**Background**

We build machinery for window factories and sell to mid-sized makers. After the fittings are laid into the groove of a sash, workers still screw them down by hand, walking round each sash. We need a four-sided screwdriving station: it takes a sash from the line, drives the screws on all four sides and passes it on. We expect to build 12 a year.

**Goals**

- Work on all four sides in one clamping, with no resetting by hand between sizes.
- Take sashes with an inner opening from 250 × 250 mm to 1,400 × 2,300 mm, profiles 60 to 120 mm wide and up to 120 mm high, and a mass up to 80 kg.
- Reach holes up to 80 mm past each inner corner.
- Drive countersunk PH2 screws, 3.5 to 4 mm by up to 38 mm, with up to 5 N·m. Screws come singly from feeders that stand apart.
- Move from hole to hole at 0.8 m/s or more.
- Manufacturing cost: at most €90,000 each, without cabinet and feeders.

**Constraints**

- The neighbouring conveyors carry the sash flat, 950 mm above the floor. The middle of the fitting groove is then 33 mm higher, and the screws go in horizontally.
- With all travel, the station stays within 5.4 × 4.2 m of floor and 2.1 m of height.
- It weighs at most 2,000 kg and can be moved by forklift.
- Supply: 400 V three-phase, 17 kW; compressed air at 6 bar.
- The hall is dry, with plastic and wood swarf in the air and on the machine.
- Emergency stops are within reach at infeed and outfeed. The customer's fence surrounds the station.

## Design

**A frame that closes on the sash**

One clamping rules out turning the sash past a single screwdriver, so I need four heads. They could sit on a fixed frame and reach inward, but between the smallest and largest sash the width changes by 1,150 mm and the length by 2,050 mm, and the heads would have to make that up with strokes of their own. I let the frame change size instead. The far long beam is fixed. The near one slides across the base. The left cross beam stays put, and the right one runs along both long beams. Each head then needs only a short stroke toward the sash.

Four jaws rise inside the sash's corners and spread with the beams. The nose of each head waits 140 mm from the jaws' faces and advances up to 100 mm, so it meets profiles from about 38 to 138 mm wide.

This layout also keeps the screwing force short. An air cylinder of 32 mm bore pushes the nose with 804 mm² × 0.6 MPa = 480 N. Each side head and the jaws that resist it hang on the same long beam, so the force doesn't go through the base. With the jaws 2,650 mm apart, the beam bends sideways by 480 × 2650³ / (48 × 210,000 × 3.6 million) = 0.25 mm.

That beam is steel tube, 80 × 160 × 8 mm. An aluminium section of the same size would bend three times as far, and it costs more. A head of an estimated 50 kg at the middle of the 3,380 mm span sags it by less than 0.2 mm.

**Keeping two long beams and two cross beams square**

The near beam rides on two rails 3,380 mm apart and would jam if one end led. Two synchronised servos would do, but one 1 kW motor with a 25:1 gearbox, a 20 mm shaft and a toothed belt at each end needs one drive fewer. The gearbox's 62 N·m on a pitch radius of 47.7 mm gives 1,300 N. The driving hubs are clamped until the beam is square, then pinned.

The right cross beam can't use such a shaft, because the distance between its two tracks changes with the sash. It gets a rack and a 750 W servo on each long beam, run as one axis. Each cross beam is bolted to a rear post of its own. In front, a rail under the beam slides through two blocks on a post that moves with the near beam.

The heads use the same travel drive. At 3,000 rpm and 10:1, a pinion of 60 mm pitch diameter gives 300 × 0.188 m = 56 m/min, or 0.94 m/s; I set 0.9. Rated force is about 22.5 N·m / 0.03 m = 750 N. The racks' teeth point down, so swarf doesn't settle in them. The guide blocks have wipers.

**Getting over the profile, then down to the groove**

The heads on the cross beams stand in the sash's way. Each lift has 180 mm of stroke and takes the bit from 31 to 211 mm above the belt. The lowest fixed part, the foot of the cross head's cheek, is 150 mm above the belt, which lets a 120 mm profile in. A 400 W servo turns a ball screw of 5 mm lead: 2π × 1.27 N·m × 0.9 / 0.005 m = 1,400 N, against less than 500 N even if the whole head were lifted. The lift motor stands up on the cross heads and hangs down on the side heads.

The lift slide and the screwdriver's base are 12 mm steel. They take the nose's thrust off-centre, and aluminium of that thickness would bend three times as much.

**One screw at a time**

Servo axes for approach and feed would mean eight more drives, so cost decides for air cylinders. The second cylinder draws the spindle toward the nose and not toward the base plate. Its 415 N therefore adds nothing to the approach cylinder's push, and the steady push on the sash stays at 480 N. An M8 screw with a lock nut sets the depth.

The spindle is a 750 W servo with a 3:1 gearhead: 2.7 N·m continuous, 8 N·m peak. A screw is blown through a hose of 8 mm bore into a sprung tube, and two fingers hold it on the axis until the bit pushes it through. In a bend of 45 mm radius a 38 mm screw bows off the wall by 38² / (8 × 45) = 4 mm, all the play that a 4 mm shank has. I lay the hoses with 80 mm as the normal radius. A ring sensor sees each screw arrive.

A side bit must pass the right inner corner, so the right jaws stand 375 mm from their post. The right head makes up for it with a guide tube and bit holder 105 mm longer.

**Twelve a year: saw, laser, weld, mill**

At this volume castings don't repay their patterns. The frame is sawn tube and laser-cut plate in S235, welded and painted. Tube faces aren't straight enough for rails, so I weld on strips 8 mm thick, with 0.5 mm to spare, and grind them true after straightening. Carriage plates, cheeks and housings are milled from 6061 plate. The nose and the feed tube, which guide the screw, are alloy steel, and the fingers are tool steel. Jaws and rollers are acetal, which doesn't mark the sash. Rails, racks, ball screws, gearmotors, cylinders and valve terminals are bought.

**Hoses, building and service**

Seven open energy chains carry cables, air and screw hoses. Each cable from the cabinet has its own keyed plug on a box on the base.

The base is welded and levelled first. Its foot lugs are only 30 mm high, so that the studs leave 18 mm for raising it; lugs of 55 mm would leave 5.5 mm. With a quarter of the station's weight on one foot, its lug sees 4,000 N × 45 mm / 7,500 mm³ = 24 MPa. Then come the width rails, shaft and belts, the long beams with their carriages, posts and conveyors, and the cross beams. Each head is built on the bench and hung on as a unit; on the cross heads, boom and valve plate follow. The conveyor belts are laced in place, because they return inside their tubes. For a new bit, a key reaches its set screw through the guide tube, and the bit draws out between the fingers.

**Check against the brief**

- Opening: met, 220 × 220 to 1,600 × 2,650 mm, set by the drives with nothing to reset by hand.
- Profiles: met, about 38 to 138 mm wide, with 150 mm of height to pass.
- Belt and groove: met, the belts run at 950 mm, and the bits come down to 31 mm above them for a groove at 33.
- Sash of 80 kg: met. A belt pulls 34 N·m / 0.05 m = 680 N and needs about 120 N at a friction of 0.3. Over its longest span, the conveyor tube sees 392 N × 890 mm / 4 / 29,000 mm³ = 3 MPa; S235 yields at 235.
- Past the corners: met, at least 94 mm within the brief's sizes; the right end of the side heads is the worst. At the full 1,600 mm of width, the right head reaches only 70 mm.
- Torque: 8 N·m peak covers 5. How long it can be held is to be tested, as is feeding at the full 38 mm.
- Screw heads: open. A 4 mm chipboard screw's head can be 8 mm across, which leaves no play in the hose's 8 mm bore. The buyer has to name the heads; for 8 mm, hose, fittings and nose need a wider bore.
- Swarf: not shown. Wipers, downward teeth and the noses' air jets are meant for it, but the lifts' ball screws have no covers and have to be tried in it.
- Speed: met, 0.9 m/s.
- Space: met, about 4.8 × 3.75 × 1.86 m.
- Mass: about 1,620 kg, estimated; to be weighed.
- Forklift: not shown yet, and possible only with long forks. There are two pockets for each fork, but the cable trays stand out behind, so forks must be at least 1.64 m long, and the far head must be parked at one end of its beam. Before a lift, the near beam must be driven to the rear, toward the truck, and the right cross beam to its outer end, where their motors' brakes hold them: run in, the cross beam and the far head (an estimated 250 kg) shift the centre of gravity by 250 × 2,430 / 1,620 = 375 mm, about over one fork. The truck's load centre has to be worked out first.
- Supply: met. The motors add up to 10.8 kW, and the cylinders are sized for 6 bar.
- Stops: missed by the buttons at the two ends of the far beam alone. The cross heads reach up to 0.56 m past them, so the fence shuts them in. Two more buttons of the same kind, in their boxes and with cable to the cabinet, therefore come with the station. They must be mounted outside the fence at infeed and outfeed, on the same safety relay, before the station runs; the circuit is to be tested.
- Cost: not costed; the parts list has to be priced against the €90,000 before release. Steel tube, air cylinders and the single width drive serve it.

Weak spots that stay open:

- At groove height a cross head clears the belts by 3 mm, and by 1 mm on its lower stop. The beams' sag and the welds' tolerance have to be set against that; shims under the cross beams can win back up to 2 mm.
- The width shaft is slender: 100 N more drag at one end skews the beam by about 0.3 mm. The drag has to be measured at both ends; if it differs by much more, the shaft must be thicker.
- The racks and conveyor belts are open, so the station depends on its fence. Its gate cuts the drives through the safety relay, but guarding at its openings for the sash is missed: they need tunnels or light curtains before the station may run. Which of the two, and how long or how far out, has to be worked out with the customer from the fence's place, the heads' reach and the time that the axes take to stop. The model has neither these guards nor the fence's stop buttons.

design.py (build123d, millimetres) builds the pieces and their assembly, and ends with product, the parts list, where each made piece names the folder of its shop programs. Part 1 of 5:

FILE: design.py
"""Four-sided screwdriving station for window sashes: a steel tube portal with two belts and four self-feeding screwdrivers."""

import math
from collections import defaultdict
from contextlib import contextmanager
from functools import cache
from typing import NamedTuple

from build123d import *


X, Y, Z = Vector(1, 0, 0), Vector(0, 1, 0), Vector(0, 0, 1)


class Bolts(NamedTuple):
    """A set of screws: where their heads bear, and the way their shanks point. Both mating pieces take their holes from it."""

    d: int
    length: int
    seats: list
    way: Vector
    head: str = "Cap"


def row(count, pitch, middle=0):
    return [middle + (k - (count - 1) / 2) * pitch for k in range(count)]


def pair(half, middle=0):
    return [middle - half, middle + half]


def grid(xs, ys, zs):
    xs, ys, zs = (v if isinstance(v, (list, tuple)) else [v] for v in (xs, ys, zs))
    return [(x, y, z) for x in xs for y in ys for z in zs]


# ---- Screws: ISO 4762, 7380, 10642, 4017 and 4026, all fitted with medium-strength threadlocker
PITCH = {3: 0.5, 4: 0.7, 5: 0.8, 6: 1, 8: 1.25, 10: 1.5, 20: 2.5}
CLEARANCE = {3: 3.4, 4: 4.5, 5: 5.5, 6: 6.6, 8: 9, 10: 11}
COUNTERBORE = {3: 6.5, 4: 8, 5: 9.5, 6: 11, 8: 15}
CAP_HEAD = {3: (5.5, 2.5), 4: (7, 3), 5: (8.5, 4), 6: (10, 5), 8: (13, 6), 10: (16, 8)}  # across, key
BUTTON_HEAD = {4: (7.6, 2.2, 2.5), 5: (9.5, 2.75, 3), 6: (10.5, 3.3, 4)}  # across, high, key
WASHERS = {6: (6.4, 12, 1.6), 10: (10.5, 20, 2)}  # ISO 7089: bore, across, thick
HEXAGONS = {6: (10, 4, 5.2), 8: (13, 5.3, 6.8)}  # ISO 4017 and 4032: flats, head, nut
RIVET_NUT_D, RIVET_NUT_L, RIVET_NUT_THREAD, RIVET_NUT_FLANGE = 6, 10, 6, (9, 1)  # M4, as set
LEAD_IN, PRESS, SLIP = 0.5, 0.02, 0.03  # a reamed or bored hole is so much under or over what it takes
EDGE_BREAK = 0.25  # on cut edges; long tubes, profiles and folded sheets are too large for tumbler and mill, and are brushed to it by hand
SEAT_GRIP = {6: 0.005, 20: 0.01}  # a shaft is so much over its bearing's bore, k5

# ---- Work range
INNER_WIDTH, WIDTH_NOW = (220, 1600), 490
INNER_LENGTH = (220, 2650)
BELT_TOP = 950
OVERRUN = 5  # from the end of an axis' working travel to its buffer
GROOVE_Z, LIFT_OVERRUN = BELT_TOP + 33, 2  # the middle of a sash's 16 mm fitting groove; a lift's lower stop lies so far under it

# ---- Tubes: across, high, wall
SQUARE_TUBE, LADDER_TUBE, POCKET_TUBE = (80, 80, 8), (120, 80, 8), (200, 80, 8)
BEAM_TUBE, CROSS_TUBE, POST_TUBE, UPRIGHT_TUBE = (80, 160, 8), (80, 100, 6), (80, 80, 6), (60, 80, 6)
CONVEYOR_TUBE, ARM_TUBE, TRAY_TUBE = (50, 120, 3), (60, 40, 4), (40, 40, 5)
TUBE_CORNER, VENT_D = 1.5, 7  # corner radius in walls


class Guide(NamedTuple):
    rail_w: float
    rail_h: float
    screw: int
    seat: float  # under the rail's screw heads
    block_l: float
    block_w: float
    height: float
    along: float  # the block's tapped holes
    across: float
    deep: float


# ---- Profile rails HGR20 and HGR25 with blocks HGH20CA and HGH25CA, on welded strips
GUIDE, WIDE_GUIDE = Guide(20, 17.5, 5, 9, 77.5, 44, 30, 36, 32, 6), Guide(23, 22, 6, 13, 84, 48, 40, 35, 35, 8)
RAIL_PITCH = 120  # every second hole of the standard's 60
BLOCK_PLAY, BLOCK_SEAT = 0.05, 7  # a sunk screw's head bears so far from the block
STRIP_T, STRIP_W, WIDE_STRIP_W, RACK_STRIP_W = 8, 30, 40, 20
STRIP_STOCK = 0.5  # each weldment is straightened, then its strips are ground true in one clamping, for want of a long-bed mill
RIDE = STRIP_T + GUIDE.height  # from a beam's face to the plate that rides on it

# ---- Base, in the machine's frame; the left side mirrors the right
BASE_Z, SIDE_X, FRONT_Y, REAR_Y = 200, 1690, 60, 2070
HALF_TUBE = SQUARE_TUBE[0] / 2
BASE_TOP = BASE_Z + HALF_TUBE
SIDE_Y = (-20, 2200)
LADDER_X, MIDDLE_Y, POCKET_X = 620, 940, 360  # forks go in from the rear, through two pockets each
SIDE_FEET_Y, END_FEET_X = (55, 1110, 2160), 1055
LUG_L, LUG_W, LUG_H, LUG_HOLE = 70, 50, 30, 45  # low, so that the stud leaves 18 for raising the base
FOOT_PLATE, FOOT_ROD, FOOT_M, FOOT_NUT_H, ANCHOR = (110, 100, 12), 250, 20, 18, (38, 33, 13)
BRACKET_W, BRACKET_T, BRACKET_L = 40, 8, 250

# ---- Width axis
WIDTH_RANGE = (WIDTH_NOW - INNER_WIDTH[1] - OVERRUN, WIDTH_NOW - INNER_WIDTH[0] + OVERRUN)
WIDTH_RAIL_L, WIDTH_RAIL_Y, SADDLE_BLOCKS_Y = 1740, 850, (1138, 1390)
SADDLE_Z, SADDLE_T, SADDLE_W, SADDLE_Y = BASE_TOP + STRIP_T + WIDE_GUIDE.height, 15, 96, (1095, 1435)
SADDLE_GUSSET, GUSSET_T = (120, 240), 8
SHAFT_D, SHAFT_L, PAD_H = 20, 3260, 50
PILLOW_H, PILLOW_FOOT, PILLOW_BOLT, PILLOW_SLOT = 33.3, 15, 47.5, (19, 13)  # UCP204; the idlers' slots set the belts' tension, 750 N a strand
SHAFT_Z = BASE_TOP + PAD_H + PILLOW_H
BEARING_PAD = (130, 40)
PILLOW_X, PULLEY_X = (315, 1400, 1605), 1520
IDLER_SHAFT_L, IDLER_SHAFT_X = 260, 1500
PULLEY_D, PULLEY_TEETH, TOOTH_PITCH, TOOTHED_BELT = 93.6, 30, 10, (32, 2.5)  # AT10
CLAMP_Y, CLAMP_L, CLAMP_W, CLAMP_H, CLAMP_HOLES = 1480, 160, 60, 26, (44, 110)  # a catalogue plate for 32 AT10 on each end of a belt, 16 teeth
CLAMPS_Y = row(2, CLAMP_L + 10)
SADDLE_ARM = CLAMPS_Y[1] + CLAMP_L / 2
GEARBOX_PAD, WORM_RISE, GEARBOX_FRONT, WIDTH_MOTOR_L = (140, 90, 15), 40, 115, 195
GUARD_X, GUARD_H, GUARD_FOOT, GUARD_L, GUARD_HOLES = (1430, 1610), 154, 32, 935, 535
GUARD_Y = row(2, GUARD_L, (FRONT_Y + REAR_Y) / 2)  # two lengths, for the brake
GUARD_SCREW_X = SIDE_X - HALF_TUBE - BRACKET_L + 12
STRAP_X, STRAP_W, STRAP_T, STRAP_LAP = 1455, 40, 4, 20  # the guard's front end lies on a strap
WIDTH_BUFFER_X = 1607
SHEET_T, SHEET_R = 2, 2
BUFFER_D, BUFFER_L, BUFFER_STUD, STOP_T, STOP_W = 30, 20, 15, 20, 30
SHORT_STOP, LONG_STOP, STOP_TIP = 35, 60, 15

SADDLE_BOLTS = Bolts(6, 22, [p for y in SADDLE_BLOCKS_Y for p in grid(pair(WIDE_GUIDE.across / 2), pair(WIDE_GUIDE.along / 2, y - CLAMP_Y), SADDLE_T)], -Z)
CLAMP_BOLTS = Bolts(8, 30, grid(pair(CLAMP_HOLES[0] / 2, PULLEY_X - SIDE_X), pair(CLAMP_HOLES[1] / 2), SADDLE_T), -Z)
PILLOW_BOLTS = Bolts(10, 30, grid(0, pair(PILLOW_BOLT), PILLOW_FOOT + WASHERS[10][2] - PILLOW_H), -Z)
HUB_D, HUB_L, SLIT, PULLEY_HUB_Z, WIDTH_HUB_Z = 56, 18, 2, 42, 53  # clamping hubs; a pulley's reaches out to the outer bearing, where the shaft bends least
HUB_BOLTS = Bolts(6, 25, [(17, -10, HUB_L / 2)], Y)
HUB_PIN, PULLEY_PIN = (8, 55), (6, 55)  # the driving hubs are pinned once the beam is squared; the shaft is too long for the mill to cut keyways
HUB_PINS = [("Hub pin", HUB_PIN, WIDTH_HUB_Z + HUB_L / 2), *[("Pulley pin", PULLEY_PIN, x) for x in pair(PULLEY_X + PULLEY_HUB_Z + HUB_L / 2)]]
STRAP_BOLTS = Bolts(6, 12, grid(0, -STRAP_T, pair(17)), Y, "Button")
INSERT_BOLTS = Bolts(6, 5, [(0, SHAFT_D / 2 + 5, 17.5)], -Y, "Set")
GEARBOX_BOLTS = Bolts(8, 20, grid(pair(58), pair(33), GEARBOX_PAD[2] + 8), -Z)

# ---- Long beams. A beam's frame: x along it, y = 0 its outer face and +y toward the sash, z = 0 its top
BEAM_TOP, NEAR_Y, FAR_Y, BEAM_L = 875, 1160, 2110, 3820
BEAM_W, BEAM_H = BEAM_TUBE[:2]
FAR_SETBACK = 150  # the far beam stands so much further from its belt
BEAM_RAIL_L, BEAM_RAIL_X, LOW_RAIL_Z = 3300, 260, -130
CAP_PLATE = (160, 80, 15)
CAP_BOLTS = Bolts(10, 25, grid(pair(62), pair(22), -CAP_PLATE[2]), Z)
UPRIGHT_TOP = BEAM_TOP - BEAM_H - 2 * CAP_PLATE[2]
MODULE, PINION_TEETH, RACK_W, RACK_H, RACK_TOP, RACK_HOLES, BACKLASH = 2, 30, 20, 24, -12, 250, 0.3  # the mesh is set in the play of the rack's screw holes
PINION_R = MODULE * PINION_TEETH / 2
RACK_HOLE_Z = RACK_TOP - RACK_STRIP_W / 2
PINION_Z = RACK_TOP - RACK_H + MODULE - PINION_R

# ---- Carriages, in the frame of their beam, x = 0 at the pinion
CARRIAGE_HALF, TOP_T, SIDE_T, TOP_INNER = 110, 12, 15, 68
HEAD_BLOCKS_X, GANTRY_BLOCKS_X, UNDER_BLOCKS_X = (-70, 70), (-135, -25), (-10, 70)
HEAD_TOP_X, GANTRY_TOP_X, UNDER_TOP_X = (-CARRIAGE_HALF, CARRIAGE_HALF), (-175, 15), (-50, CARRIAGE_HALF)  # the ends of the plates on these blocks
SIDE_OUT = -RIDE - SIDE_T
HEAD_PLATE_LOW, GANTRY_PLATE_LOW = -170, -155
GEAR_PILOT, GEAR_CIRCLE, GEAR_SQUARE, GEARHEAD_L, TRAVEL_MOTOR_L = 70, 90, 80, 80, 140  # servo flange 80, pilot 70, bolt circle 90
CHEEK_X, CHEEK_T, CHEEK_LOW, ARCH_Y, ARCH_TOP = 80, 30, -85, -178, 55
STRIKER_X, STRIKER_FOOT, STRIKER_T, STRIKER_Y, HEAD_STOP_Y, GANTRY_STOP_Y = (-62, -20), 124, 15, 36, 22, 58
NEAR_HEAD_X, GANTRY_BUFFER_Z = -1270, -30  # a side head's travel ends on a buffer on the gantry's plate
FAR_HEAD_X = 1100


def block_holes_x(blocks):
    return [x for middle in blocks for x in pair(GUIDE.along / 2, middle)]


def top_block_bolts(blocks):
    return Bolts(5, 12, grid(block_holes_x(blocks), pair(GUIDE.across / 2, BEAM_W / 2), RIDE + BLOCK_SEAT), -Z)


def top_edge_bolts(ends):
    return Bolts(6, 25, grid([ends[0] + 12, ends[0] + 42, ends[1] - 42, ends[1] - 12], -RIDE - SIDE_T / 2, RIDE + TOP_T), -Z)


def side_block_bolts(blocks):
    return Bolts(5, 20, grid(block_holes_x(blocks), SIDE_OUT, pair(GUIDE.across / 2, LOW_RAIL_Z)), Y)


GEAR_BOLTS = Bolts(6, 20, grid(pair(GEAR_CIRCLE / 8**0.5), SIDE_OUT - 8, pair(GEAR_CIRCLE / 8**0.5, PINION_Z)), Y)
CHEEK_BOLTS = Bolts(8, 30, grid(CHEEK_X + CHEEK_T / 2, -RIDE, [8, -31, -70]), -Y)
DOWEL_D, DOWEL_L, DOWELS = 6, 24, grid(CHEEK_X + CHEEK_T / 2, SIDE_OUT + 12, [-11.5, -50.5])
GANTRY_BUFFER = Bolts(6, BUFFER_STUD, [(GANTRY_TOP_X[0], -RIDE - SIDE_T / 2, GANTRY_BUFFER_Z)], X)
STRIKER_BOLTS = Bolts(6, 25, grid(row(4, 34), -RIDE - SIDE_T / 2, HEAD_PLATE_LOW - STRIKER_T), Z)

# ---- Cross beams and posts. A cross beam's frame is like a long beam's, with x = 0 over the rear post and +x to the rear
CROSS_TOP, LEFT_X, RIGHT_X = 1470, -1460, 1385
CROSS_H, CROSS_SPAN = CROSS_TUBE[1], (-2330, 50)
CROSS_RAIL_L, CROSS_RAIL_X, UNDER_RAIL_L, UNDER_RAIL_X = 2040, -1130, 2230, -1215
CROSS_TRAVEL, LEFT_HEAD_X, RIGHT_HEAD_X = (-2034 - OVERRUN, -224 + OVERRUN), -540, -690
POST_W, POST_FOOT, GANTRY_X = POST_TUBE[0], -240, 108  # GANTRY_X: from the post to its pinion
POST_PAD, GANTRY_PAD_Z, LEFT_PAD_Z, LEFT_STUB_L = (130, 120, 15), -30, -80, 95
HEAD_PLATE_W, HEAD_PLATE_Y, HEAD_PLATE_T, ADAPTER_T, POST_BLOCKS_Y, POST_GUSSET = 124, (-100, 135), 12, 15, (15, 95), (55, 110)
GANTRY_POST_Y = SIDE_OUT - POST_PAD[2] - POST_W / 2
FIXED_POST_Y = -2 * POST_PAD[2] - POST_W / 2
FRONT_POST_L = CROSS_TOP - CROSS_H - RIDE - ADAPTER_T - HEAD_PLATE_T - BEAM_TOP - POST_FOOT
REAR_POST_L = CROSS_TOP - CROSS_H - 2 * CAP_PLATE[2] - BEAM_TOP - POST_FOOT
PAD_BOLTS = Bolts(8, 25, grid(pair(53), -POST_PAD[2], pair(40)), Y)
ADAPTER_BLOCK_BOLTS = Bolts(5, 12, [p for y in POST_BLOCKS_Y for p in grid(pair(GUIDE.across / 2), pair(GUIDE.along / 2, y), HEAD_PLATE_T + ADAPTER_T - BLOCK_SEAT)], Z)
ADAPTER_BOLTS = Bolts(6, 25, grid(pair(52), POST_BLOCKS_Y, 0), Z)
ADAPTER_BUFFERS = Bolts(6, BUFFER_STUD, grid(pair(40), HEAD_PLATE_Y[1], HEAD_PLATE_T + ADAPTER_T / 2), -Y)  # for either hand
POST_DUCT, POST_DUCT_X = (300, 80, 50), 110  # its middle, from the post's

# ---- Conveyors, in a frame with y = 0 on the tube's outer face and z as on the beam
CONVEYOR_W, CONVEYOR_H, CONVEYOR_WALL = CONVEYOR_TUBE
CONVEYOR_L, CARRIER_BLOCK, CARRIERS_X = 3860, (60, 20, 95), row(9, 445)
CONVEYOR_Y, CARRIER_Z, CARRIER_STUB_Z = BEAM_W + CARRIER_BLOCK[1], -5, -26
FLAT_BELT, BED_T, BED_L, BED_GROOVE = (40, 3), 12, 1950, (41, 2)  # the belt runs between two lips
DRUM_D, DRUM_W, DRUM_X, DRUM_CROWN = 100, 44, 2015, 0.4
DRUM_Z = BELT_TOP - BEAM_TOP - FLAT_BELT[1] - DRUM_D / 2
END_PLATE_T, END_PLATE_X, END_PLATE_Z, TAKE_UP = 8, (-135, 63), (-82, 46), (-15, 45)  # about the drum's axis
DRUM_BEARING, AXLE_COLLAR, DRUM_RELIEF, DRUM_KEY = (20, 42, 12), 25, 37, (6, 12.8)  # 6004; key DIN 6885
SLEEVE_D, SLEEVE_L, JACK_L, JACK_X, JACK_Y = 25, 25, 90, -40, STOP_TIP - END_PLATE_T - SHORT_STOP  # a jack screw at each end of the axle
BELT_GEAR_PILOT, BELT_GEAR_Y, BELT_MOTOR, BELT_MOTOR_BOX = 50, -95, (120, 190), (-90, -150)
CONVEYOR_BOLTS = Bolts(8, 20, grid(CARRIERS_X, CONVEYOR_WALL, 25), -Y)
CONVEYOR_KEY_D = 16  # countersunk holes in the tube's inner wall, for these screws and their key
BED_SEAT, BED_SINK = BED_T - 0.3, 9.6  # ISO 10642, its head under the belt
BED_BOLTS = Bolts(4, 20, grid(row(7, 300), 0, BED_SEAT), -Z, "Countersunk")
BELT_GEAR_BOLTS = Bolts(8, 16, grid(pair(38), -END_PLATE_T - 8, pair(33)), Y, "Hexagon")
SLEEVE_BOLTS = Bolts(8, 45, [(0, -END_PLATE_T - SLEEVE_L, 0)], Y)
JACK_BOLTS = Bolts(6, JACK_L, [(-SLEEVE_D / 2 - JACK_L, JACK_Y, 0)], X, "Hexagon")
SENSOR_X = -1300
SENSOR_BOLTS = Bolts(3, 20, grid(pair(12), 15, 0), -Y)

# ---- Jaw units, in a frame with y = 0 on their seat and z as on the beam
LEFT_JAW_X, JAW_SEAT_OUT, JAW_ARM_Z = -1190, 15, -215
RIGHT_JAW_X = 1010  # so far from the post that a side bit passes the sash's inner corner by 90
JAW, JAW_OVERHANG, JAW_STROKE, YOKE_T = (60, 58, 78), 10, 80, 15
YOKE_TOP = BELT_TOP - BEAM_TOP - JAW_STROKE - 3  # raised, the steel yoke stays under the sash
JAW_SEAT_Z = (-150, YOKE_TOP - 2)
JAW_BODY, JAW_BODY_Z, JAW_BARREL, JAW_FOOT, JAW_RODS_X = (110, 58), (-173, YOKE_TOP - YOKE_T - 5), 54, -455, 38
MOVING_SEAT_T = 12
LENGTH_NOW = RIGHT_JAW_X - LEFT_JAW_X + JAW[0]
LENGTH_RANGE = (INNER_LENGTH[0] - LENGTH_NOW - OVERRUN, INNER_LENGTH[1] - LENGTH_NOW + OVERRUN)
HEAD_TRAVEL = (NEAR_HEAD_X - OVERRUN, RIGHT_X + GANTRY_X + LENGTH_RANGE[1] + GANTRY_TOP_X[0] - BUFFER_L - CARRIAGE_HALF)
JAW_BODY_BOLTS = Bolts(8, 60, grid(pair(19), 49, [-85, -125]), -Y)
REACH_PLATE = (100, 54)
REACH_BOLTS = Bolts(8, 25, grid(pair(38), 0, pair(14, JAW_ARM_Z)), -Y)
JAW_BOLTS = Bolts(6, 60, grid(pair(15), JAW[1] / 2 - JAW_OVERHANG, YOKE_TOP + 50), -Z)

# ---- Bearing stack of lift and spindle: z along the shaft toward the load, z = 0 the housing's front
HOUSING_T, SMALL_SQUARE, SMALL_PILOT, SMALL_CIRCLE = 20, 60, 50, 70  # servo flange 60, pilot 50, bolt circle 70
STACK_BEARING, SHOULDER_T, SHOULDER_D = (10, 26, 8), 7, 22  # 7000 A, a preloaded pair
STACK_END = -SHOULDER_T - 2 * STACK_BEARING[2]
LANTERN_L, LANTERN_FLOOR, LANTERN_WINDOW = 66, 8, 10
MOTOR_FACE = -HOUSING_T - LANTERN_L
JOURNAL_THREAD, JOURNAL_END, JOURNAL_TIP_D, LOCK_NUT_H = (-35.5, STACK_END + 2), -48, 8, 11.4  # M10 x 1; it runs on under the bearing
COUPLING_D, COUPLING_Z, COUPLING_BORE, MOTOR_SHAFT = 30, (-71, -36), 12, (14, 27)
COUPLING_BOLTS = [Bolts(d, 12, [(10.5, -4, z)], Y) for d, z in ((3, COUPLING_Z[0] + 6), (4, COUPLING_Z[1] - 6))]  # M3 at 1.5 Nm on the motor's shaft, M4 at 3.5 Nm on the journal
STACK_BOLTS = Bolts(5, 80, grid(pair(SMALL_CIRCLE / 8**0.5), pair(SMALL_CIRCLE / 8**0.5), MOTOR_FACE - 6), Z)

# ---- Lift: x = 0 on the cheek and -x toward the screwdriver, z from the motor's end along the rails
LIFT_STROKE, LIFT_RAIL_L, LIFT_RAILS_Y, LIFT_HOME, LIFT_MOTOR_L = 180, 280, 65, 50, 140
LIFT_HALF, LIFT_SLIDE_T, LIFT_HOUSING_HALF = 90, 12, 50
BALL_SCREW_X, BALL_SCREW_D, BALL_SCREW_LEAD, BALL_NUT = -15, 12, 5, (22, 40, 26, 8)
NUT_BRACKET, END_BLOCK_T, END_BEARING = (28, 64, 20), 15, (6, 19, 6)  # 626
END_BLOCK_Z = LIFT_HOME + LIFT_STROKE + NUT_BRACKET[2] / 2
SIDE_LIFT_AT, CROSS_LIFT_AT = (CHEEK_X, -475, -40), (CHEEK_X, -350, -90)
LOWEST_BIT = GROOVE_Z - LIFT_OVERRUN
SIDE_BIT = LOWEST_BIT - BEAM_TOP - SIDE_LIFT_AT[2] - LIFT_HOME  # from the lift's blocks to the bit's axis
CROSS_BIT = CROSS_TOP + CROSS_LIFT_AT[2] - LIFT_HOME - LIFT_STROKE - LOWEST_BIT
LIFT_SLIDE_END = CROSS_BIT + SMALL_SQUARE / 2
LIFT_NOW = {"near": 59, "far": 59, "left": 116, "right": 0}  # from the motor's end of the travel
BASE_PITCH, BASE_ROWS = 150, 20
LIFT_FACE = -GUIDE.height - LIFT_SLIDE_T
LIFT_HOUSING_BOLTS = Bolts(6, 35, grid(CHEEK_T / 2, pair(40), -HOUSING_T), Z)
END_BLOCK_BOLTS = Bolts(5, 20, grid(-10, pair(23), END_BLOCK_Z + END_BLOCK_T / 2), X)
LIFT_BLOCK_BOLTS = Bolts(5, 12, grid(-GUIDE.height - BLOCK_SEAT, [y for m in pair(LIFT_RAILS_Y) for y in pair(GUIDE.across / 2, m)], pair(GUIDE.along / 2)), X)
NUT_BRACKET_BOLTS = Bolts(5, 25, grid(LIFT_FACE, pair(25), 0), X)
BALL_NUT_BOLTS = Bolts(4, 20, grid(BALL_SCREW_X, pair(15.5), -NUT_BRACKET[2] / 2 - BALL_NUT[3]), Z)

# ---- Screwdriver: y along the bit with y = 0 at the jaws' tips, x toward the lift, z up
APPROACH, FEED, FEED_STROKE = 100, 120, 125  # the depth stop ends the feed, with the screw's head flush, before its cylinder does
NEAR_NOSE_Y, CROSS_NOSE_Y = 15, 140  # in the carriage's frame
SETBACKS = {"near": 0, "far": FAR_SETBACK, "left": 0, "right": 0}  # a screwdriver stands so much further forward
LONG_NOSE = RIGHT_X - RIGHT_JAW_X + LEFT_X - LEFT_JAW_X  # the right head's jaws stand further from its beam, so its guide tube and bit holder are so much longer
HALF = SMALL_SQUARE / 2
SLIDE_T, SLIDE_L, BASE_T = 15, 78, 12
BASE_X = HALF + SLIDE_T + GUIDE.height
DRIVER_X = CHEEK_X + LIFT_FACE - BASE_T - BASE_X  # in the carriage's frame
BASE_Y, BASE_LUG_Y, BASE_LUG_TOP = (-745, -150), (-535, -344), 85
DRIVER_RAIL_L, DRIVER_RAIL_Y, NOSE_SLIDE_Y, SPINDLE_SLIDE_Y = 520, -430, -330, -560
SPINDLE_FACE, ROD_END = SPINDLE_SLIDE_Y + HOUSING_T / 2, NOSE_SLIDE_Y - HOUSING_T / 2
CYLINDER, CYLINDER_BORE, CYLINDER_CAP, PISTON_T, ROD_D, CYLINDER_HOLES = 47, 32, 14, 16, 12, 32.5  # ISO 21287
CYLINDER_Z, APPROACH_X, APPROACH_Y, MOUNT_T, ROD_OUT = 58, BASE_X - CYLINDER / 2 - 0.5, -365, 15, 7  # ROD_OUT: of a standard rod, drawn in
APPROACH_L, FEED_L = (stroke + PISTON_T + 2 * CYLINDER_CAP for stroke in (APPROACH, FEED_STROKE))
SPINDLE_GEAR_L, SPINDLE_MOTOR_L = 80, 166
SPINDLE_D, SPINDLE_NOSE, HOLDER_L, BIT_D, BIT_L, BIT_TIP, BIT_HEX = 14, -332, 40, 6, 200, -115, 6.35  # bit shank DIN 3126 E 6.3
GUIDE_TUBE, TUBE_SEAT, TUBE_PLAY, TUBE_SPIGOT = (22, 3.5), 18, 0.1, 20  # precision tube EN 10305-1, whose outside stays as sold
TUBE_FLATS, FLAT_W, BUSH = (9.5, 10), 12, (14.05, 16, 15)  # flats for the set screws of bracket and nose; the spindle's front bush
BIT_SCREW_Y, BIT_KEY_D = -303, 7  # with the feed forward, a key reaches the bit's set screw through the tube, and the bit draws out between the fingers
NOSE_Y, NOSE_HALF, NOSE_H, NOSE_TAPER, SCREW_WAY = (-145, -20.5), 18, 14, 4, 8.2
CHANNEL_W, CHANNEL_Y, CHANNEL_FLOOR, EARS_Y, EARS_TOP = 15.2, (-98, -47), -2, (-120, -93), 43
SWING_W, SWING_HALF, SWING_L, SWING_ANGLE, SWING_AT, SWING_PIVOT, SWING_PIN = 15, 6, 80, 25, (0, -52, 0), (-65, 10), (4, 35)
SWING_LIP = 8  # its mouth is cut back so far on top, for a screw of 38 to turn into the nose
FINGER_T, FINGER_SLOT, FINGER_FLOOR, FINGER_SLOT_Y, FINGER_PIVOT, FINGER_PIN, FINGER_GAP = 12, 12.2, 9.5, -69, (13.5, -45), 3, 0.1
SCREW_SEAT = [(4.2, 0), (4.2, -12), (SCREW_WAY, -15.5), (9, NOSE_Y[1] + 0.5)]  # diameter, y: the closed fingers' guide for the shank, cone for the head, and mouth
SPRING_D, SPRING_WIRE, SPRING_FREE, SPRING_L, SPRING_COILS, SPRING_HOLE = 4.2, 0.6, 16, 12, 9, 4.5
SPRING_X, SPRING_Y, TAIL_SPRING_AT, TAIL_PAD_Y, TAIL_PAD_Z = 8.5, -63, Vector(0, -121.5, 11), -126, 21
ROLLER_D, ROLLER_W, ROLLER_LEAD, ROLLER_PIN, ROLLER_EDGE, ROLLER_ARM_T = 42, 20, 2, 8, 2, 15  # it meets the sash ROLLER_LEAD before the fingers would
ROLLER_AT = (36, ROLLER_LEAD - ROLLER_D / 2, -9)
SLIDE_BLOCK_BOLTS = Bolts(5, 12, grid(HALF + SLIDE_T - BLOCK_SEAT, pair(GUIDE.along / 2), pair(GUIDE.across / 2)), X)
SLIDE_BOLTS = Bolts(6, 20, grid(HALF + 8, 0, pair(14)), -X)
BASE_HOLES_Y = sorted({y for setback in SETBACKS.values() for y in pair(BASE_PITCH / 2, CROSS_LIFT_AT[1] - CROSS_NOSE_Y - setback)})
BASE_BOLTS = Bolts(6, 22, grid(BASE_X + BASE_T + LIFT_SLIDE_T, BASE_HOLES_Y, pair(BASE_ROWS)), -X)
APPROACH_BOLTS = Bolts(6, 25, grid(pair(CYLINDER_HOLES / 2, APPROACH_X), APPROACH_Y + MOUNT_T, pair(CYLINDER_HOLES / 2, CYLINDER_Z)), -Y)
MOUNT_BOLTS = Bolts(6, 22, grid(BASE_X + BASE_T, APPROACH_Y + MOUNT_T / 2, pair(6.5, CYLINDER_Z)), -X)
DEPTH_BOLTS = Bolts(8, 120, [(0, SPINDLE_FACE + FEED + HEXAGONS[8][1], 30)], Y, "Hexagon")  # its head stops the spindle's housing
FEED_BOLTS = Bolts(6, 30, grid(pair(CYLINDER_HOLES / 2), HOUSING_T / 2, pair(CYLINDER_HOLES / 2, CYLINDER_Z)), -Y)
ROD_BOLTS = Bolts(8, 30, grid([0, APPROACH_X], HOUSING_T / 2, CYLINDER_Z), -Y)
ROLLER_ARM_BOLTS = Bolts(5, 16, grid(NOSE_HALF + 9, [-114, -92], ROLLER_AT[2]), -X)
NOZZLE_Y, NOZZLE_SEAT, NOZZLE_D, FITTING_H = -31, (5, 7), 2, 16  # air blows the jaws clean
HOSE_D, HOSE_BORE, HOSE_FITTING, HOSE_PITCH = 10, 8, (17, 22), 1  # a push-in fitting M12 x 1 grips the screw hose all round
HOSE_THREAD, HOSE_TAP = Bolts(12, 6, [(0, 0, 0)], -Z), 9.5
BRACKET_TOP, RING, RING_Z = CYLINDER_Z + 16, (34, 16), 22  # a ring sensor on the nose's bracket sees each screw arrive
RING_BOLTS = Bolts(4, 16, grid([26, 38], 0, 8), -Z)
NOSE_SET_Y = NOSE_Y[0] + TUBE_SEAT / 2

# ---- Valve plate: x across, y up, its units on z = 0
VALVE_PLATE, PLATE_WINDOW = (450, 280, 6), (29, 165, 70, 100)
SIDE_VALVES_AT = (CHEEK_X + CHEEK_T + VALVE_PLATE[2], -475, 90)
DUCT, DUCT_SLOTS_X = (470, 70, 60), row(16, 27)
TERMINAL_AT, MODULES_X, MODULES_Y, REGULATOR_AT = (DUCT_SLOTS_X[2], 170), row(3, 42, 8), 165, (DUCT_SLOTS_X[13], 190)
OUTLETS_X, OUTLET_Z, NODE_X, PLUGS_Y = row(6, 13.5, 27), 26, -54, row(4, 26)
UNIT_FOOT, DUCT_FLOOR = 7, 3  # the units' screws end 1 inside the plate
TERMINAL_BOLTS = Bolts(5, 12, grid(0, pair(72), UNIT_FOOT), -Z)
MODULE_BOLTS = Bolts(4, 12, grid(0, pair(60), UNIT_FOOT), -Z)
REGULATOR_BOLTS = Bolts(4, 12, grid(pair(28), 0, UNIT_FOOT), -Z)
DUCT_BOLTS = Bolts(5, 8, grid(row(2, 360), DUCT[1] / 2, DUCT_FLOOR), -Z, "Button")
PLATE_CHEEK_BOLTS = Bolts(6, 20, grid([100, 200], [82, 138], 0), -Z)

# ---- Mast of a cross head, in the carriage's frame
MAST, MAST_SLOTS, MAST_CORE, MAST_X, MAST_Z, BOOM_Y = 60, 15, 24, -80, (-170, 280), (-185, 215)
MAST_Y, BOOM_Z = SIDE_OUT - MAST / 2, MAST_Z[1] + MAST / 2
MAST_VALVES_AT = (MAST_X + MAST / 2 + VALVE_PLATE[2], 50, MAST_Z[1] + MAST - VALVE_PLATE[1])
MAST_BOLTS = Bolts(8, 25, grid(MAST_X, -RIDE, [5, -105]), -Y)
BOOM_BOLTS = Bolts(6, 70, grid(MAST_X, pair(21, MAST_Y), MAST_Z[1] + MAST), -Z)
PLATE_MAST_BOLTS = Bolts(6, 16, [(MAST_Y - MAST_VALVES_AT[1], 85, 0), *grid([-60, 100], BOOM_Z - MAST_VALVES_AT[2], 0)], -Z)

# ---- Chains and trays
CHAIN_H, CHAIN_PITCH, CHAIN_WALL, CHAIN_LIP, CHAIN_BAR, CHAIN_END, CHAIN_HOLES = 50, 67, 1.5, 12, 24, 50, 20
WIDE_CHAIN, HEAD_CHAIN, NARROW_CHAIN = 105, 93, 80  # a side head's runs between the gantry's motor and the lift
TRAY_H, LONG_TRAY, LONG_TRAY_Y, TRAY_Z = 50, (910, 280), -290, 500 - BEAM_TOP  # in lengths that the brake takes
LONG_TRAYS_X, TRAY_TUBE_X, TRAY_TUBES_Y = row(4, LONG_TRAY[0], -30), (-1995, 1790), pair(120, LONG_TRAY_Y)
TRAY_ARM_L = 440
HEAD_LANE_Y, GANTRY_LANE_Y, LONG_CHAIN_X, LONG_CHAIN_R = -335, -225, 90, 185
HEAD_LOOP_X, GANTRY_LOOP_X = 500, 1790
CHAIN_SHELF_Z, SHELF_T = TRAY_Z + SHEET_T + 2 * LONG_CHAIN_R, 4
HEAD_SHELF_L, HEAD_SHELF_H, GANTRY_SHELF_L, GANTRY_SHELF_H, GANTRY_SHELF_X = 130, 86, 212, 30, 70
SHORT_TRAY, SHORT_TRAY_ANCHORS, LID_H = (1000, 150), (-325, 435), 24
CROSS_TRAYS_X, CROSS_TRAY_Y, CROSS_TRAY_Z, CROSS_BRACKET_L, CROSS_LOOP_X = row(2, SHORT_TRAY[0], -1110), 160, -50, 155, -1650
WIDTH_TRAY_X, WIDTH_TRAYS_Y, WIDTH_TRAY_Z = -1915, row(2, SHORT_TRAY[0], 1130), 178
WIDTH_CHAIN_R, WIDTH_LOOP_Y, WIDTH_SHELF = 162, 10, (120, 190, 4)
SHORT_TRAY_BOLTS = Bolts(5, 10, grid(pair(380), pair(61), SHEET_T), -Z, "Button")
LONG_TRAY_BOLTS = Bolts(5, 8, grid(pair(380), pair(120), SHEET_T), -Z, "Button")
LID_PLAY, LID_SCREWS_X = RIVET_NUT_FLANGE[1], 400
ANCHOR_BOLTS = Bolts(4, 6, grid(0, pair(CHAIN_HOLES), CHAIN_WALL), -Z, "Button")
TRAY_ANCHOR_BOLTS = ANCHOR_BOLTS._replace(length=12)
HEAD_SHELF_BOLTS = Bolts(6, 16, grid(SHELF_T, pair(25), HEAD_SHELF_H - 12), -X)
GANTRY_SHELF_BOLTS = Bolts(6, 16, grid(SHELF_T, pair(15), GANTRY_SHELF_H - 12), -X)

# ---- Cables and hoses: diameter, finish
POWER, ENCODER, BUS, LEAD = (8, "#ee7f1e rubber"), (6, "#3c9a4a rubber"), (6, "#d9d23a rubber"), (4, "#c8d43c rubber")
AIR, AIR_TUBE, SCREW_HOSE = (8, "#2846b4 plastic"), (6, "#2846b4 plastic"), (HOSE_D, "#d2dad2 plastic")
EARTH, CYLINDER_TUBE = (6, "#6fb52c rubber"), (6, "#e4e7e4 plastic")
HEAD_LOOM = [POWER, ENCODER, POWER, ENCODER, POWER, ENCODER, SCREW_HOSE, BUS, AIR]  # spindle, lift and travel motors, then the valve plate
BEAM_LOOM = [POWER, ENCODER, AIR_TUBE, BUS, POWER, AIR_TUBE, BUS, LEAD, LEAD]  # gantry motor and jaw, belt motor, fixed jaw, sash sensor, stop buttons

# ---- Connections on the rear member
TERMINAL_BOX, BOX_X, AIR_UNIT_X = (500, 120, 220), -1020, -620
BOX_PLUG, SOCKET_H, BOX_PITCH = (26, 50), 20, 40  # a keyed round plug M23 for each cable
LOOMS = {"near head": HEAD_LOOM, "near beam": BEAM_LOOM[:-1], "left head": HEAD_LOOM, "far beam": BEAM_LOOM, "right head": HEAD_LOOM, "far head": HEAD_LOOM}
LOOMS_X, LOOM_Z = dict(zip(LOOMS, row(len(LOOMS), 2 * BOX_PITCH))), 90  # a loom's plugs stand in two columns
WIDTH_PLUGS = grid(pair(BOX_PITCH / 2, LOOMS_X["far head"]), -TERMINAL_BOX[1] / 2 - BOX_PLUG[1], LOOM_Z)  # the width motor's, on the front wall
HOSE_STRIP, HOSE_Z, UNION = (490, 30, 30), 195, (16, 14)
STRIP_BOLTS = Bolts(5, 40, grid(pair(236), TERMINAL_BOX[1] / 2 + HOSE_STRIP[1], HOSE_Z), -Y)
HOSE_PLATE_X, HOSE_PLATE, BULKHEAD, BULKHEAD_PITCH = -760, (230, 50, 8), (20, 24, 25), 1.5  # the screw hoses are coupled straight through it: thread, flats, half length
BULKHEADS_Y = dict(zip([name for name, kinds in LOOMS.items() if SCREW_HOSE in kinds], row(4, 34, 156)))  # behind the rear tube
BUTTON_BOX, BUTTON_Z, BEAM_END, LEAD_HOLE = (68, 50), -55, (72, 152, 8), 14  # on both ends of the far beam, at the infeed and the outfeed
BUTTON_THREAD, BUTTON_BACK = Bolts(22, 6, [(0, 0, 0)], -Z), 35
BUTTON_BOX_BOLTS = Bolts(5, 8, grid(pair(43), 0, 3), -Z, "Button")
BOX_BOLTS = Bolts(6, 12, grid(pair(TERMINAL_BOX[0] / 2 + 14), 0, 3), -Z)
EARTH_X, EARTH_LUG = -1340, (12, 1, 24, 8)  # ring, its thickness, to the barrel's end, barrel
EARTH_BOLTS = Bolts(6, 12, [(0, 0, EARTH_LUG[1])], -Z, "Hexagon")
AIR_BOLTS = Bolts(6, 12, grid(pair(95), 0, 3), -Z)


class Frame:
    """An origin and three axes. The frame of a mirrored unit is left-handed."""

    def __init__(self, origin=(0, 0, 0), x=X, y=Y, z=Z):
        self.origin, self.axes = Vector(origin), (x, y, z)

    def way(self, v):
        return sum((axis * part for axis, part in zip(self.axes, Vector(v))), Vector())

    def point(self, *p):
        return self.origin + self.way(Vector(*p))

    def local(self, *p):
        return Vector(*((Vector(*p) - self.origin).dot(axis) for axis in self.axes))

    def at(self, *origin, x=X, z=Z):
        return Frame(self.point(*origin or (0, 0, 0)), self.way(x), self.way(z.cross(x)), self.way(z))

    def right_handed(self):
        return Frame(self.origin, self.axes[1].cross(self.axes[2]), *self.axes[1:])

    def bolts(self, b):
        return b._replace(seats=[self.point(p) for p in b.seats], way=self.way(b.way))

    def turning(self, start, toward):
        """The axis that turns one of this frame's directions toward another."""
        return self.way(start).cross(self.way(toward))


HERE = Frame()
SIDE_LIFT, CROSS_LIFT = HERE.at(*SIDE_LIFT_AT), HERE.at(*CROSS_LIFT_AT, z=-Z)
SIDE_VALVES, MAST_VALVES = HERE.at(*SIDE_VALVES_AT, x=Y, z=X), HERE.at(*MAST_VALVES_AT, x=Y, z=X)
UNDER_CROSS = Frame((0, 0, -CROSS_H), z=-Z)  # a cross beam's frame, mirrored to its underside
HEAD_SHELF = HERE.at(CHEEK_X + CHEEK_T, HEAD_LANE_Y, CHAIN_SHELF_Z)
GANTRY_SHELF = HERE.at(GANTRY_SHELF_X, SIDE_OUT, CHAIN_SHELF_Z, x=-Y)
BOOM_ANCHOR = HERE.at(MAST_X, CROSS_TRAY_Y, MAST_Z[1] + MAST)
SWING = HERE.at(*SWING_AT, z=Z.rotate(Axis.X, -SWING_ANGLE))
SWING_HINGE = SWING.point(0, *SWING_PIVOT)


# ======== Features

UP = (Align.CENTER, Align.CENTER, Align.MIN)


def block(xs, ys, zs, mode=Mode.ADD):
    with Locations((min(xs), min(ys), min(zs))):
        Box(max(xs) - min(xs), max(ys) - min(ys), max(zs) - min(zs), align=Align.MIN, mode=mode)


def rounds(points, way, d, length, mode=Mode.ADD):
    with Locations(*[Plane(Vector(p), z_dir=way) for p in points]):
        Cylinder(d / 2, length, align=UP, mode=mode)


def holes(points, way, d, depth):
    rounds(points, way, d, depth, Mode.SUBTRACT)


def cones(points, way, d0, d1, length, mode=Mode.SUBTRACT):
    with Locations(*[Plane(Vector(p), z_dir=way) for p in points]):
        Cone(d0 / 2, d1 / 2, length, align=UP, mode=mode)


def bore(point, way, d, depth):
    """A seat with its lead-in."""
    holes([point], way, d, depth)
    cones([point], way, d + 2 * LEAD_IN, d, LEAD_IN)


def clearance(b):
    holes(b.seats, b.way, CLEARANCE[b.d], b.length)


def counterbores(b):
    clearance(b)
    holes(b.seats, -b.way, COUNTERBORE[b.d], 40)


def tapped(b):
    holes(b.seats, b.way, b.d, b.length + 4 * PITCH[b.d])


def tapped_through(b):
    holes(b.seats, b.way, b.d, b.length + 20)


def rivet_holes(b):
    holes(b.seats, b.way, RIVET_NUT_D, b.length)


def outline(plane, corners):
    """A sketch through corners (u, v) or (u, v, radius)."""
    with BuildSketch(plane) as sketch:
        Polygon(*[corner[:2] for corner in corners], align=None)
        for u, v, *radius in corners:
            if radius:
                fillet(sketch.vertices().sort_by_distance((u, v, 0))[0], radius[0])
    return sketch.sketch


def oblong(us, vs, radius=0):
    return [(u, v, radius) if radius else (u, v) for u, v in ((us[0], vs[0]), (us[1], vs[0]), (us[1], vs[1]), (us[0], vs[1]))]


def across_x(x):
    return Plane.YZ.offset(x)


def across_y(y):
    """Its normal is -y, so that it shows x and z."""
    return Plane.XZ.offset(-y)


def across_z(z):
    return Plane.XY.offset(z)


def hexagon(plane, flats):
    with BuildSketch(plane) as sketch:
        RegularPolygon(flats / 2, 6, major_radius=False)
    return sketch.sketch


def turned(steps):
    """The half section of a round piece about z, from its steps (diameter, z0, z1)."""
    return outline(Plane.XZ, [(0, steps[0][1]), *[(d / 2, z) for d, *ends in steps for z in ends], (0, steps[-1][2])])


def end_edges(part, axis):
    """The cut edges at both ends of a length of one section."""
    return part.faces().filter_by(axis).edges()


def tube(section, length, vent=False):
    """Hollow section along x about its middle; one that welding closes has a vent in its underside."""
    w, h, wall = section
    with BuildPart() as p:
        with BuildSketch(Plane.YZ):
            RectangleRounded(w, h, TUBE_CORNER * wall)
            RectangleRounded(w - 2 * wall, h - 2 * wall, (TUBE_CORNER - 1) * wall, mode=Mode.SUBTRACT)
        extrude(amount=length / 2, both=True)
        chamfer(end_edges(p, Axis.X), EDGE_BREAK)
        if vent:
            holes([(0, 0, 0)], -Z, VENT_D, h)
    return p.part


def folded(path, t):
    """The section of a sheet that is folded square along a path of sharp corners; the metal lies to its left."""
    ways = [(Vector(b) - Vector(a)).normalized() for a, b in zip(path, path[1:])]
    left = [Z.cross(way) * t for way in ways]
    inner = [Vector(p) + shift for p, shift in zip(path, [left[0], *(a + b for a, b in zip(left, left[1:])), left[-1]])]
    r = max(SHEET_R, t)
    radii = [(), *[(r + t, r) if a.cross(b).Z > 0 else (r, r + t) for a, b in zip(ways, ways[1:])], ()]
    return [(*p, *k[:1]) for p, k in zip(path, radii)] + [(p.X, p.Y, *k[1:]) for p, k in zip(inner, radii)][::-1]


def long_sheet(plane, path, length):
    """A length of folded sheet, with the edges of its ends and of its two rims broken."""
    with BuildPart() as p:
        extrude(outline(plane, folded(path, SHEET_T)), length)
        rims = p.faces().filter_by(lambda face: math.isclose(face.area, SHEET_T * length))
        chamfer(end_edges(p, Axis(plane.origin, plane.z_dir)) + rims.edges(), EDGE_BREAK)
    return p.part


def rail_bolts(length, guide=GUIDE, screw=None):
    count = int((length - 30) // RAIL_PITCH) + 1
    return Bolts(guide.screw, screw or int(guide.seat) + STRIP_T - 1, grid(row(count, RAIL_PITCH), 0, guide.seat), -Z)


def rack_bolts(length):
    return Bolts(6, 20, grid(row(int((length - 30) // RACK_HOLES) + 1, RACK_HOLES), 0, RACK_W - 7), -Z)


LIFT_RAILS = [HERE.at(0, y, LIFT_RAIL_L / 2, x=Z, z=-X) for y in pair(LIFT_RAILS_Y)]
DRIVER_RAIL = HERE.at(BASE_X, DRIVER_RAIL_Y, 0, x=Y, z=-X)
LIFT_RAIL_BOLTS, DRIVER_RAIL_BOLTS = rail_bolts(LIFT_RAIL_L, screw=20), rail_bolts(DRIVER_RAIL_L, screw=20)
SPINDLE_STACK = HERE.at(0, HOUSING_T / 2, 0, x=-X, z=Y)  # in the spindle slide's frame


# ======== Base

def make_side_tube():
    return tube(SQUARE_TUBE, SIDE_Y[1] - SIDE_Y[0])


def end_tube():
    return tube(SQUARE_TUBE, 2 * (SIDE_X - HALF_TUBE), vent=True)


def make_front_tube():
    with BuildPart() as p:
        add(end_tube())
        for x in pair(STRAP_X):
            tapped_through(HERE.at(x, -HALF_TUBE, 0).bolts(STRAP_BOLTS))
    return p.part


def make_rear_tube():
    with BuildPart() as p:
        add(end_tube())
        tapped_through(HERE.at(BOX_X, 0, HALF_TUBE).bolts(BOX_BOLTS))
        tapped_through(HERE.at(AIR_UNIT_X, 0, HALF_TUBE).bolts(AIR_BOLTS))
        tapped_through(HERE.at(EARTH_X, 0, HALF_TUBE).bolts(EARTH_BOLTS))
    return p.part


def make_ladder_tube():
    return tube(LADDER_TUBE, REAR_Y - FRONT_Y - 2 * HALF_TUBE, vent=True)


def make_middle_tube():
    return tube(SQUARE_TUBE, 2 * LADDER_X - LADDER_TUBE[0], vent=True)


def make_fork_pocket():
    return tube(POCKET_TUBE, 2 * HALF_TUBE)


def make_hose_plate():
    """Stands out along y from the rear tube"""
    long, high, t = HOSE_PLATE
    with BuildPart() as p:
        extrude(outline(across_x(-t / 2), [(0, -high / 2), (long, -high / 2, 6), (long, high / 2, 6), (0, high / 2)]), t)
        holes(grid(-t / 2, list(BULKHEADS_Y.values()), 0), X, BULKHEAD[0] + 0.5, t)
    return p.part


def make_foot_lug():
    with BuildPart() as p:
        block((0, LUG_L), pair(LUG_W / 2), (0, LUG_H))
        holes([(LUG_HOLE, 0, 0)], Z, FOOT_M + 1, LUG_H)
    return p.part


def make_foot_plate():
    length, width, t = FOOT_PLATE
    with BuildPart() as p:
        extrude(outline(Plane.XY, oblong(pair(length / 2), pair(width / 2), 4)), t)
        holes([(0, 0, 0)], Z, FOOT_M + 0.4, t)
        holes([(*ANCHOR[:2], 0)], Z, ANCHOR[2], t)  # M12 floor anchor
    return p.part


def strip(length, width, bolts):
    with BuildPart() as p:
        block(pair(length / 2), pair(width / 2), (-STRIP_T, 0))
        tapped_through(bolts)
    return p.part


def make_width_strip():
    return strip(WIDTH_RAIL_L, WIDE_STRIP_W, rail_bolts(WIDTH_RAIL_L, WIDE_GUIDE))


def make_bearing_pad():
    with BuildPart() as p:
        block(pair(BEARING_PAD[1] / 2), pair(BEARING_PAD[0] / 2), (-PAD_H, 0))
        tapped(HERE.at(0, 0, PILLOW_H).bolts(PILLOW_BOLTS))
    return p.part


def make_gearbox_pad():
    with BuildPart() as p:
        extrude(outline(Plane.XY, oblong(pair(GEARBOX_PAD[0] / 2), pair(GEARBOX_PAD[1] / 2), 3)), GEARBOX_PAD[2])
        tapped_through(GEARBOX_BOLTS)
    return p.part


def bracket(length, screws):
    """Flat bar that stands out along x from a tube, its top at z = 0."""
    with BuildPart() as p:
        block((0, length), pair(BRACKET_W / 2), (-BRACKET_T, 0))
        holes(grid(screws, 0, 0), -Z, SHORT_TRAY_BOLTS.d, BRACKET_T)
    return p.part


def make_guard_bracket():
    return bracket(BRACKET_L, [SIDE_X - HALF_TUBE - GUARD_SCREW_X])


def make_width_tray_bracket():
    middle = -WIDTH_TRAY_X - SIDE_X - HALF_TUBE
    return bracket(middle + SHORT_TRAY[1] / 2, sorted({middle + y for _, y, _ in SHORT_TRAY_BOLTS.seats}))


def make_width_stop():
    """Stands on the side tube's inner face, x = 0"""
    x, z = WIDTH_BUFFER_X - SIDE_X + HALF_TUBE, SADDLE_Z + SADDLE_T / 2 - BASE_Z
    with BuildPart() as p:
        extrude(outline(across_y(STOP_T / 2), [(0, -25), (0, 25), (x + 17, 50), (x + 17, z + 17, 4), (x - 17, z + 17, 4), (x - 17, 35)]), STOP_T)
        holes([(x, -STOP_T / 2, z)], Y, 6, STOP_T)
    return p.part


GUARD_BOLTS = Bolts(5, 10, grid(GUARD_SCREW_X - GUARD_X[0], pair(GUARD_HOLES / 2), SHEET_T), -Z, "Button")
GUARD_PATH = [(-GUARD_FOOT, 0), (SHEET_T, 0), (SHEET_T, GUARD_H - SHEET_T), (GUARD_X[1] - GUARD_X[0], GUARD_H - SHEET_T)]
GUARD_Z = BASE_TOP - TUBE_CORNER * SQUARE_TUBE[2]
GUARD_TOP_BOLTS = Bolts(5, 8, grid(STRAP_X - GUARD_X[0], pair(GUARD_L / 2 - STRAP_LAP), GUARD_H), -Z, "Button")
STRAP_TOP, STRAP_END = GUARD_Z + GUARD_H - SHEET_T - BASE_Z, GUARD_Y[0] - GUARD_L / 2 + 2 * STRAP_LAP - FRONT_Y + HALF_TUBE
STRAP_PATH = [(STRAP_END, STRAP_TOP), (-STRAP_T, STRAP_TOP), (-STRAP_T, -HALF_TUBE)]

def make_belt_guard():
    with BuildPart() as p:
        add(long_sheet(across_y(GUARD_L / 2 - 0.5), GUARD_PATH, GUARD_L - 1))
        clearance(GUARD_BOLTS)
        clearance(GUARD_TOP_BOLTS)
    return p.part


def make_guard_strap():
    """Up the front tube's face, y = 0, and back over the shaft."""
    with BuildPart() as p:
        extrude(outline(across_x(-STRAP_W / 2), folded(STRAP_PATH, STRAP_T)), STRAP_W)
        clearance(STRAP_BOLTS)
        holes([(0, STRAP_PATH[0][0] - STRAP_LAP, STRAP_PATH[0][1])], -Z, GUARD_TOP_BOLTS.d, STRAP_T)
    return p.part


def shaft(length):
    with BuildPart() as p:
        rounds([(-length / 2, 0, 0)], X, SHAFT_D, length)
    return p.part


def make_cross_shaft():
    with BuildPart() as p:
        add(shaft(SHAFT_L))
        for _, (d, _), x in HUB_PINS:
            holes([(x, 0, SHAFT_D / 2)], -Z, d - PRESS, SHAFT_D)
    return p.part


def make_idler_shaft():
    return shaft(IDLER_SHAFT_L)


# ======== Saddles, uprights and long beams

def make_saddle_plate():
    """Its arm reaches under the guard to the belt's two clamps."""
    front, rear = (y - CLAMP_Y for y in SADDLE_Y)
    half, tip, arm = SADDLE_W / 2, PULLEY_X - SIDE_X - CLAMP_W / 2 - 5, SADDLE_ARM
    with BuildPart() as p:
        extrude(outline(Plane.XY, [(-half, front, 4), (half, front, 4), (half, rear, 4), (-half, arm, 4), (tip, arm, 4), (tip, -arm, 4), (-half, -arm, 10)]), SADDLE_T)
        clearance(SADDLE_BOLTS)
        for y in CLAMPS_Y:
            clearance(HERE.at(0, y, 0).bolts(CLAMP_BOLTS))
    return p.part


def gusset(size):
    """The corner at the origin, along y and z."""
    with BuildPart() as p:
        extrude(outline(across_x(-GUSSET_T / 2), [(10, 0), (size[0], 0), (size[0], 10), (10, size[1]), (0, size[1]), (0, 10)]), GUSSET_T)
    return p.part


def make_saddle_gusset():
    return gusset(SADDLE_GUSSET)


def make_saddle_upright():
    return tube(UPRIGHT_TUBE, UPRIGHT_TOP - SADDLE_Z - SADDLE_T, vent=True)


def make_rear_upright():
    return tube(UPRIGHT_TUBE, UPRIGHT_TOP - BASE_TOP, vent=True)


def make_cap_plate():
    with BuildPart() as p:
        extrude(outline(Plane.XY, oblong(pair(CAP_PLATE[0] / 2), pair(CAP_PLATE[1] / 2), 4)), -CAP_PLATE[2])
        clearance(CAP_BOLTS)
    return p.part


def make_beam_pad():
    with BuildPart() as p:
        extrude(outline(Plane.XY, oblong(pair(CAP_PLATE[0] / 2), pair(CAP_PLATE[1] / 2), 4)), CAP_PLATE[2])
        tapped_through(CAP_BOLTS)
    return p.part


def make_long_beam():
    return tube(BEAM_TUBE, BEAM_L)


def make_beam_end():
    """Closes the far beam on z = 0 and carries a stop button; its lead runs through the beam"""
    wide, high, t = BEAM_END
    with BuildPart() as p:
        extrude(outline(Plane.XY, oblong(pair(high / 2, -BEAM_H / 2 - BUTTON_Z), pair(wide / 2), 8)), t)
        holes([(0, 0, 0)], Z, LEAD_HOLE, t)
        tapped_through(HERE.at(0, 0, t).bolts(BUTTON_BOX_BOLTS))
    return p.part


def make_beam_strip():
    return strip(BEAM_RAIL_L, STRIP_W, rail_bolts(BEAM_RAIL_L))


def make_beam_rack_strip():
    return strip(BEAM_RAIL_L, RACK_STRIP_W, rack_bolts(BEAM_RAIL_L))


def stop(length):
    """Stands on z = 0 and takes a buffer or a jack screw along x"""
    with BuildPart() as p:
        extrude(outline(across_x(-STOP_T / 2), [(-STOP_W / 2, 0), (STOP_W / 2, 0), (STOP_W / 2, length, 4), (-STOP_W / 2, length, 4)]), STOP_T)
        holes([(-STOP_T / 2, 0, length - STOP_TIP)], X, 6, STOP_T)
    return p.part


def make_short_stop():
    return stop(SHORT_STOP)


def make_long_stop():
    return stop(LONG_STOP)


def make_carrier_block():
    w, t, h = CARRIER_BLOCK
    with BuildPart() as p:
        block(pair(w / 2), (-t, 0), pair(h / 2, CARRIER_Z))
        holes([(0, 0, CONVEYOR_BOLTS.seats[0][2])], -Y, CONVEYOR_BOLTS.d, t)
    return p.part


def make_carrier_stub():
    return tube(ARM_TUBE, FAR_SETBACK, vent=True)


# ======== Posts and cross beams

def make_front_post():
    return tube(POST_TUBE, FRONT_POST_L)


POST_DUCT_BOLTS = Bolts(5, 8, grid(row(2, 220), 0, 2), -Z, "Button")


def make_rear_post():
    """Its cable duct is screwed to the face toward +z."""
    with BuildPart() as p:
        add(tube(POST_TUBE, REAR_POST_L))
        tapped_through(HERE.at(POST_DUCT_X, 0, POST_W / 2).bolts(POST_DUCT_BOLTS))
    return p.part


def make_post_stub():
    return tube(POST_TUBE, LEFT_STUB_L, vent=True)


def pad_outline(y):
    return outline(across_y(y), oblong(pair(POST_PAD[0] / 2), pair(POST_PAD[1] / 2), 4))


def make_post_pad():
    with BuildPart() as p:
        extrude(pad_outline(0), POST_PAD[2])
        clearance(PAD_BOLTS)
    return p.part


def make_post_seat():
    with BuildPart() as p:
        extrude(pad_outline(POST_PAD[2]), POST_PAD[2])
        tapped_through(PAD_BOLTS)
    return p.part


def make_post_head_plate():
    with BuildPart() as p:
        extrude(outline(Plane.XY, oblong(pair(HEAD_PLATE_W / 2), HEAD_PLATE_Y, 4)), HEAD_PLATE_T)
        clearance(ADAPTER_BOLTS)
    return p.part


def make_post_gusset():
    return gusset(POST_GUSSET)


def make_post_adapter():
    with BuildPart() as p:
        extrude(outline(across_z(HEAD_PLATE_T), oblong(pair(HEAD_PLATE_W / 2), (POST_BLOCKS_Y[0] - 40, HEAD_PLATE_Y[1]), 4)), ADAPTER_T)
        counterbores(ADAPTER_BLOCK_BOLTS)
        tapped_through(ADAPTER_BOLTS)
        tapped(ADAPTER_BUFFERS)
    return p.part


def make_cross_beam():
    return tube(CROSS_TUBE, CROSS_SPAN[1] - CROSS_SPAN[0])


def make_cross_strip():
    return strip(CROSS_RAIL_L, STRIP_W, rail_bolts(CROSS_RAIL_L))


def make_under_strip():
    return strip(UNDER_RAIL_L, STRIP_W, rail_bolts(UNDER_RAIL_L))


def make_cross_rack_strip():
    return strip(CROSS_RAIL_L, RACK_STRIP_W, rack_bolts(CROSS_RAIL_L))


def make_cross_tray_bracket():
    return bracket(CROSS_BRACKET_L, sorted({CROSS_TRAY_Y - BEAM_W + y for _, y, _ in SHORT_TRAY_BOLTS.seats}))


# ======== Jaw units

JAW_ARM_L = RIGHT_X - POST_W / 2 - RIGHT_JAW_X + ARM_TUBE[0] / 2
JAW_SEAT_Y = CONVEYOR_Y + CONVEYOR_W + JAW_SEAT_OUT
JAW_REACH_L = JAW_SEAT_Y - 2 * MOVING_SEAT_T - GANTRY_POST_Y - ARM_TUBE[0] / 2


def make_jaw_arm():
    return tube(ARM_TUBE, JAW_ARM_L)


def make_near_jaw_reach():
    return tube(ARM_TUBE, JAW_REACH_L, vent=True)


def make_far_jaw_reach():
    return tube(ARM_TUBE, JAW_REACH_L + FAR_SETBACK, vent=True)


def jaw_seat(t, low):
    with BuildPart() as p:
        extrude(outline(across_y(0), oblong(pair(REACH_PLATE[0] / 2), (low, JAW_SEAT_Z[1]), 4)), t)
        tapped_through(JAW_BODY_BOLTS)
    return p.part


def make_fixed_jaw_seat():
    return jaw_seat(JAW_SEAT_OUT, JAW_SEAT_Z[0])


def make_moving_jaw_seat():
    with BuildPart() as p:
        add(jaw_seat(MOVING_SEAT_T, JAW_ARM_Z - REACH_PLATE[1] / 2))
        clearance(REACH_BOLTS)
    return p.part


def make_reach_plate():
    with BuildPart() as p:
        extrude(outline(across_y(-MOVING_SEAT_T), oblong(pair(REACH_PLATE[0] / 2), pair(REACH_PLATE[1] / 2, JAW_ARM_Z), 4)), MOVING_SEAT_T)
        tapped_through(REACH_BOLTS)
    return p.part


def make_jaw():
    with BuildPart() as p:
        extrude(outline(across_z(YOKE_TOP), oblong(pair(JAW[0] / 2), (-JAW_OVERHANG, JAW[1] - JAW_OVERHANG), 8)), JAW[2])
        clearance(JAW_BOLTS)
        holes([(x, y, z - WASHERS[6][2]) for x, y, z in JAW_BOLTS.seats], Z, WASHERS[6][1] + 1, JAW[2])
    return p.part
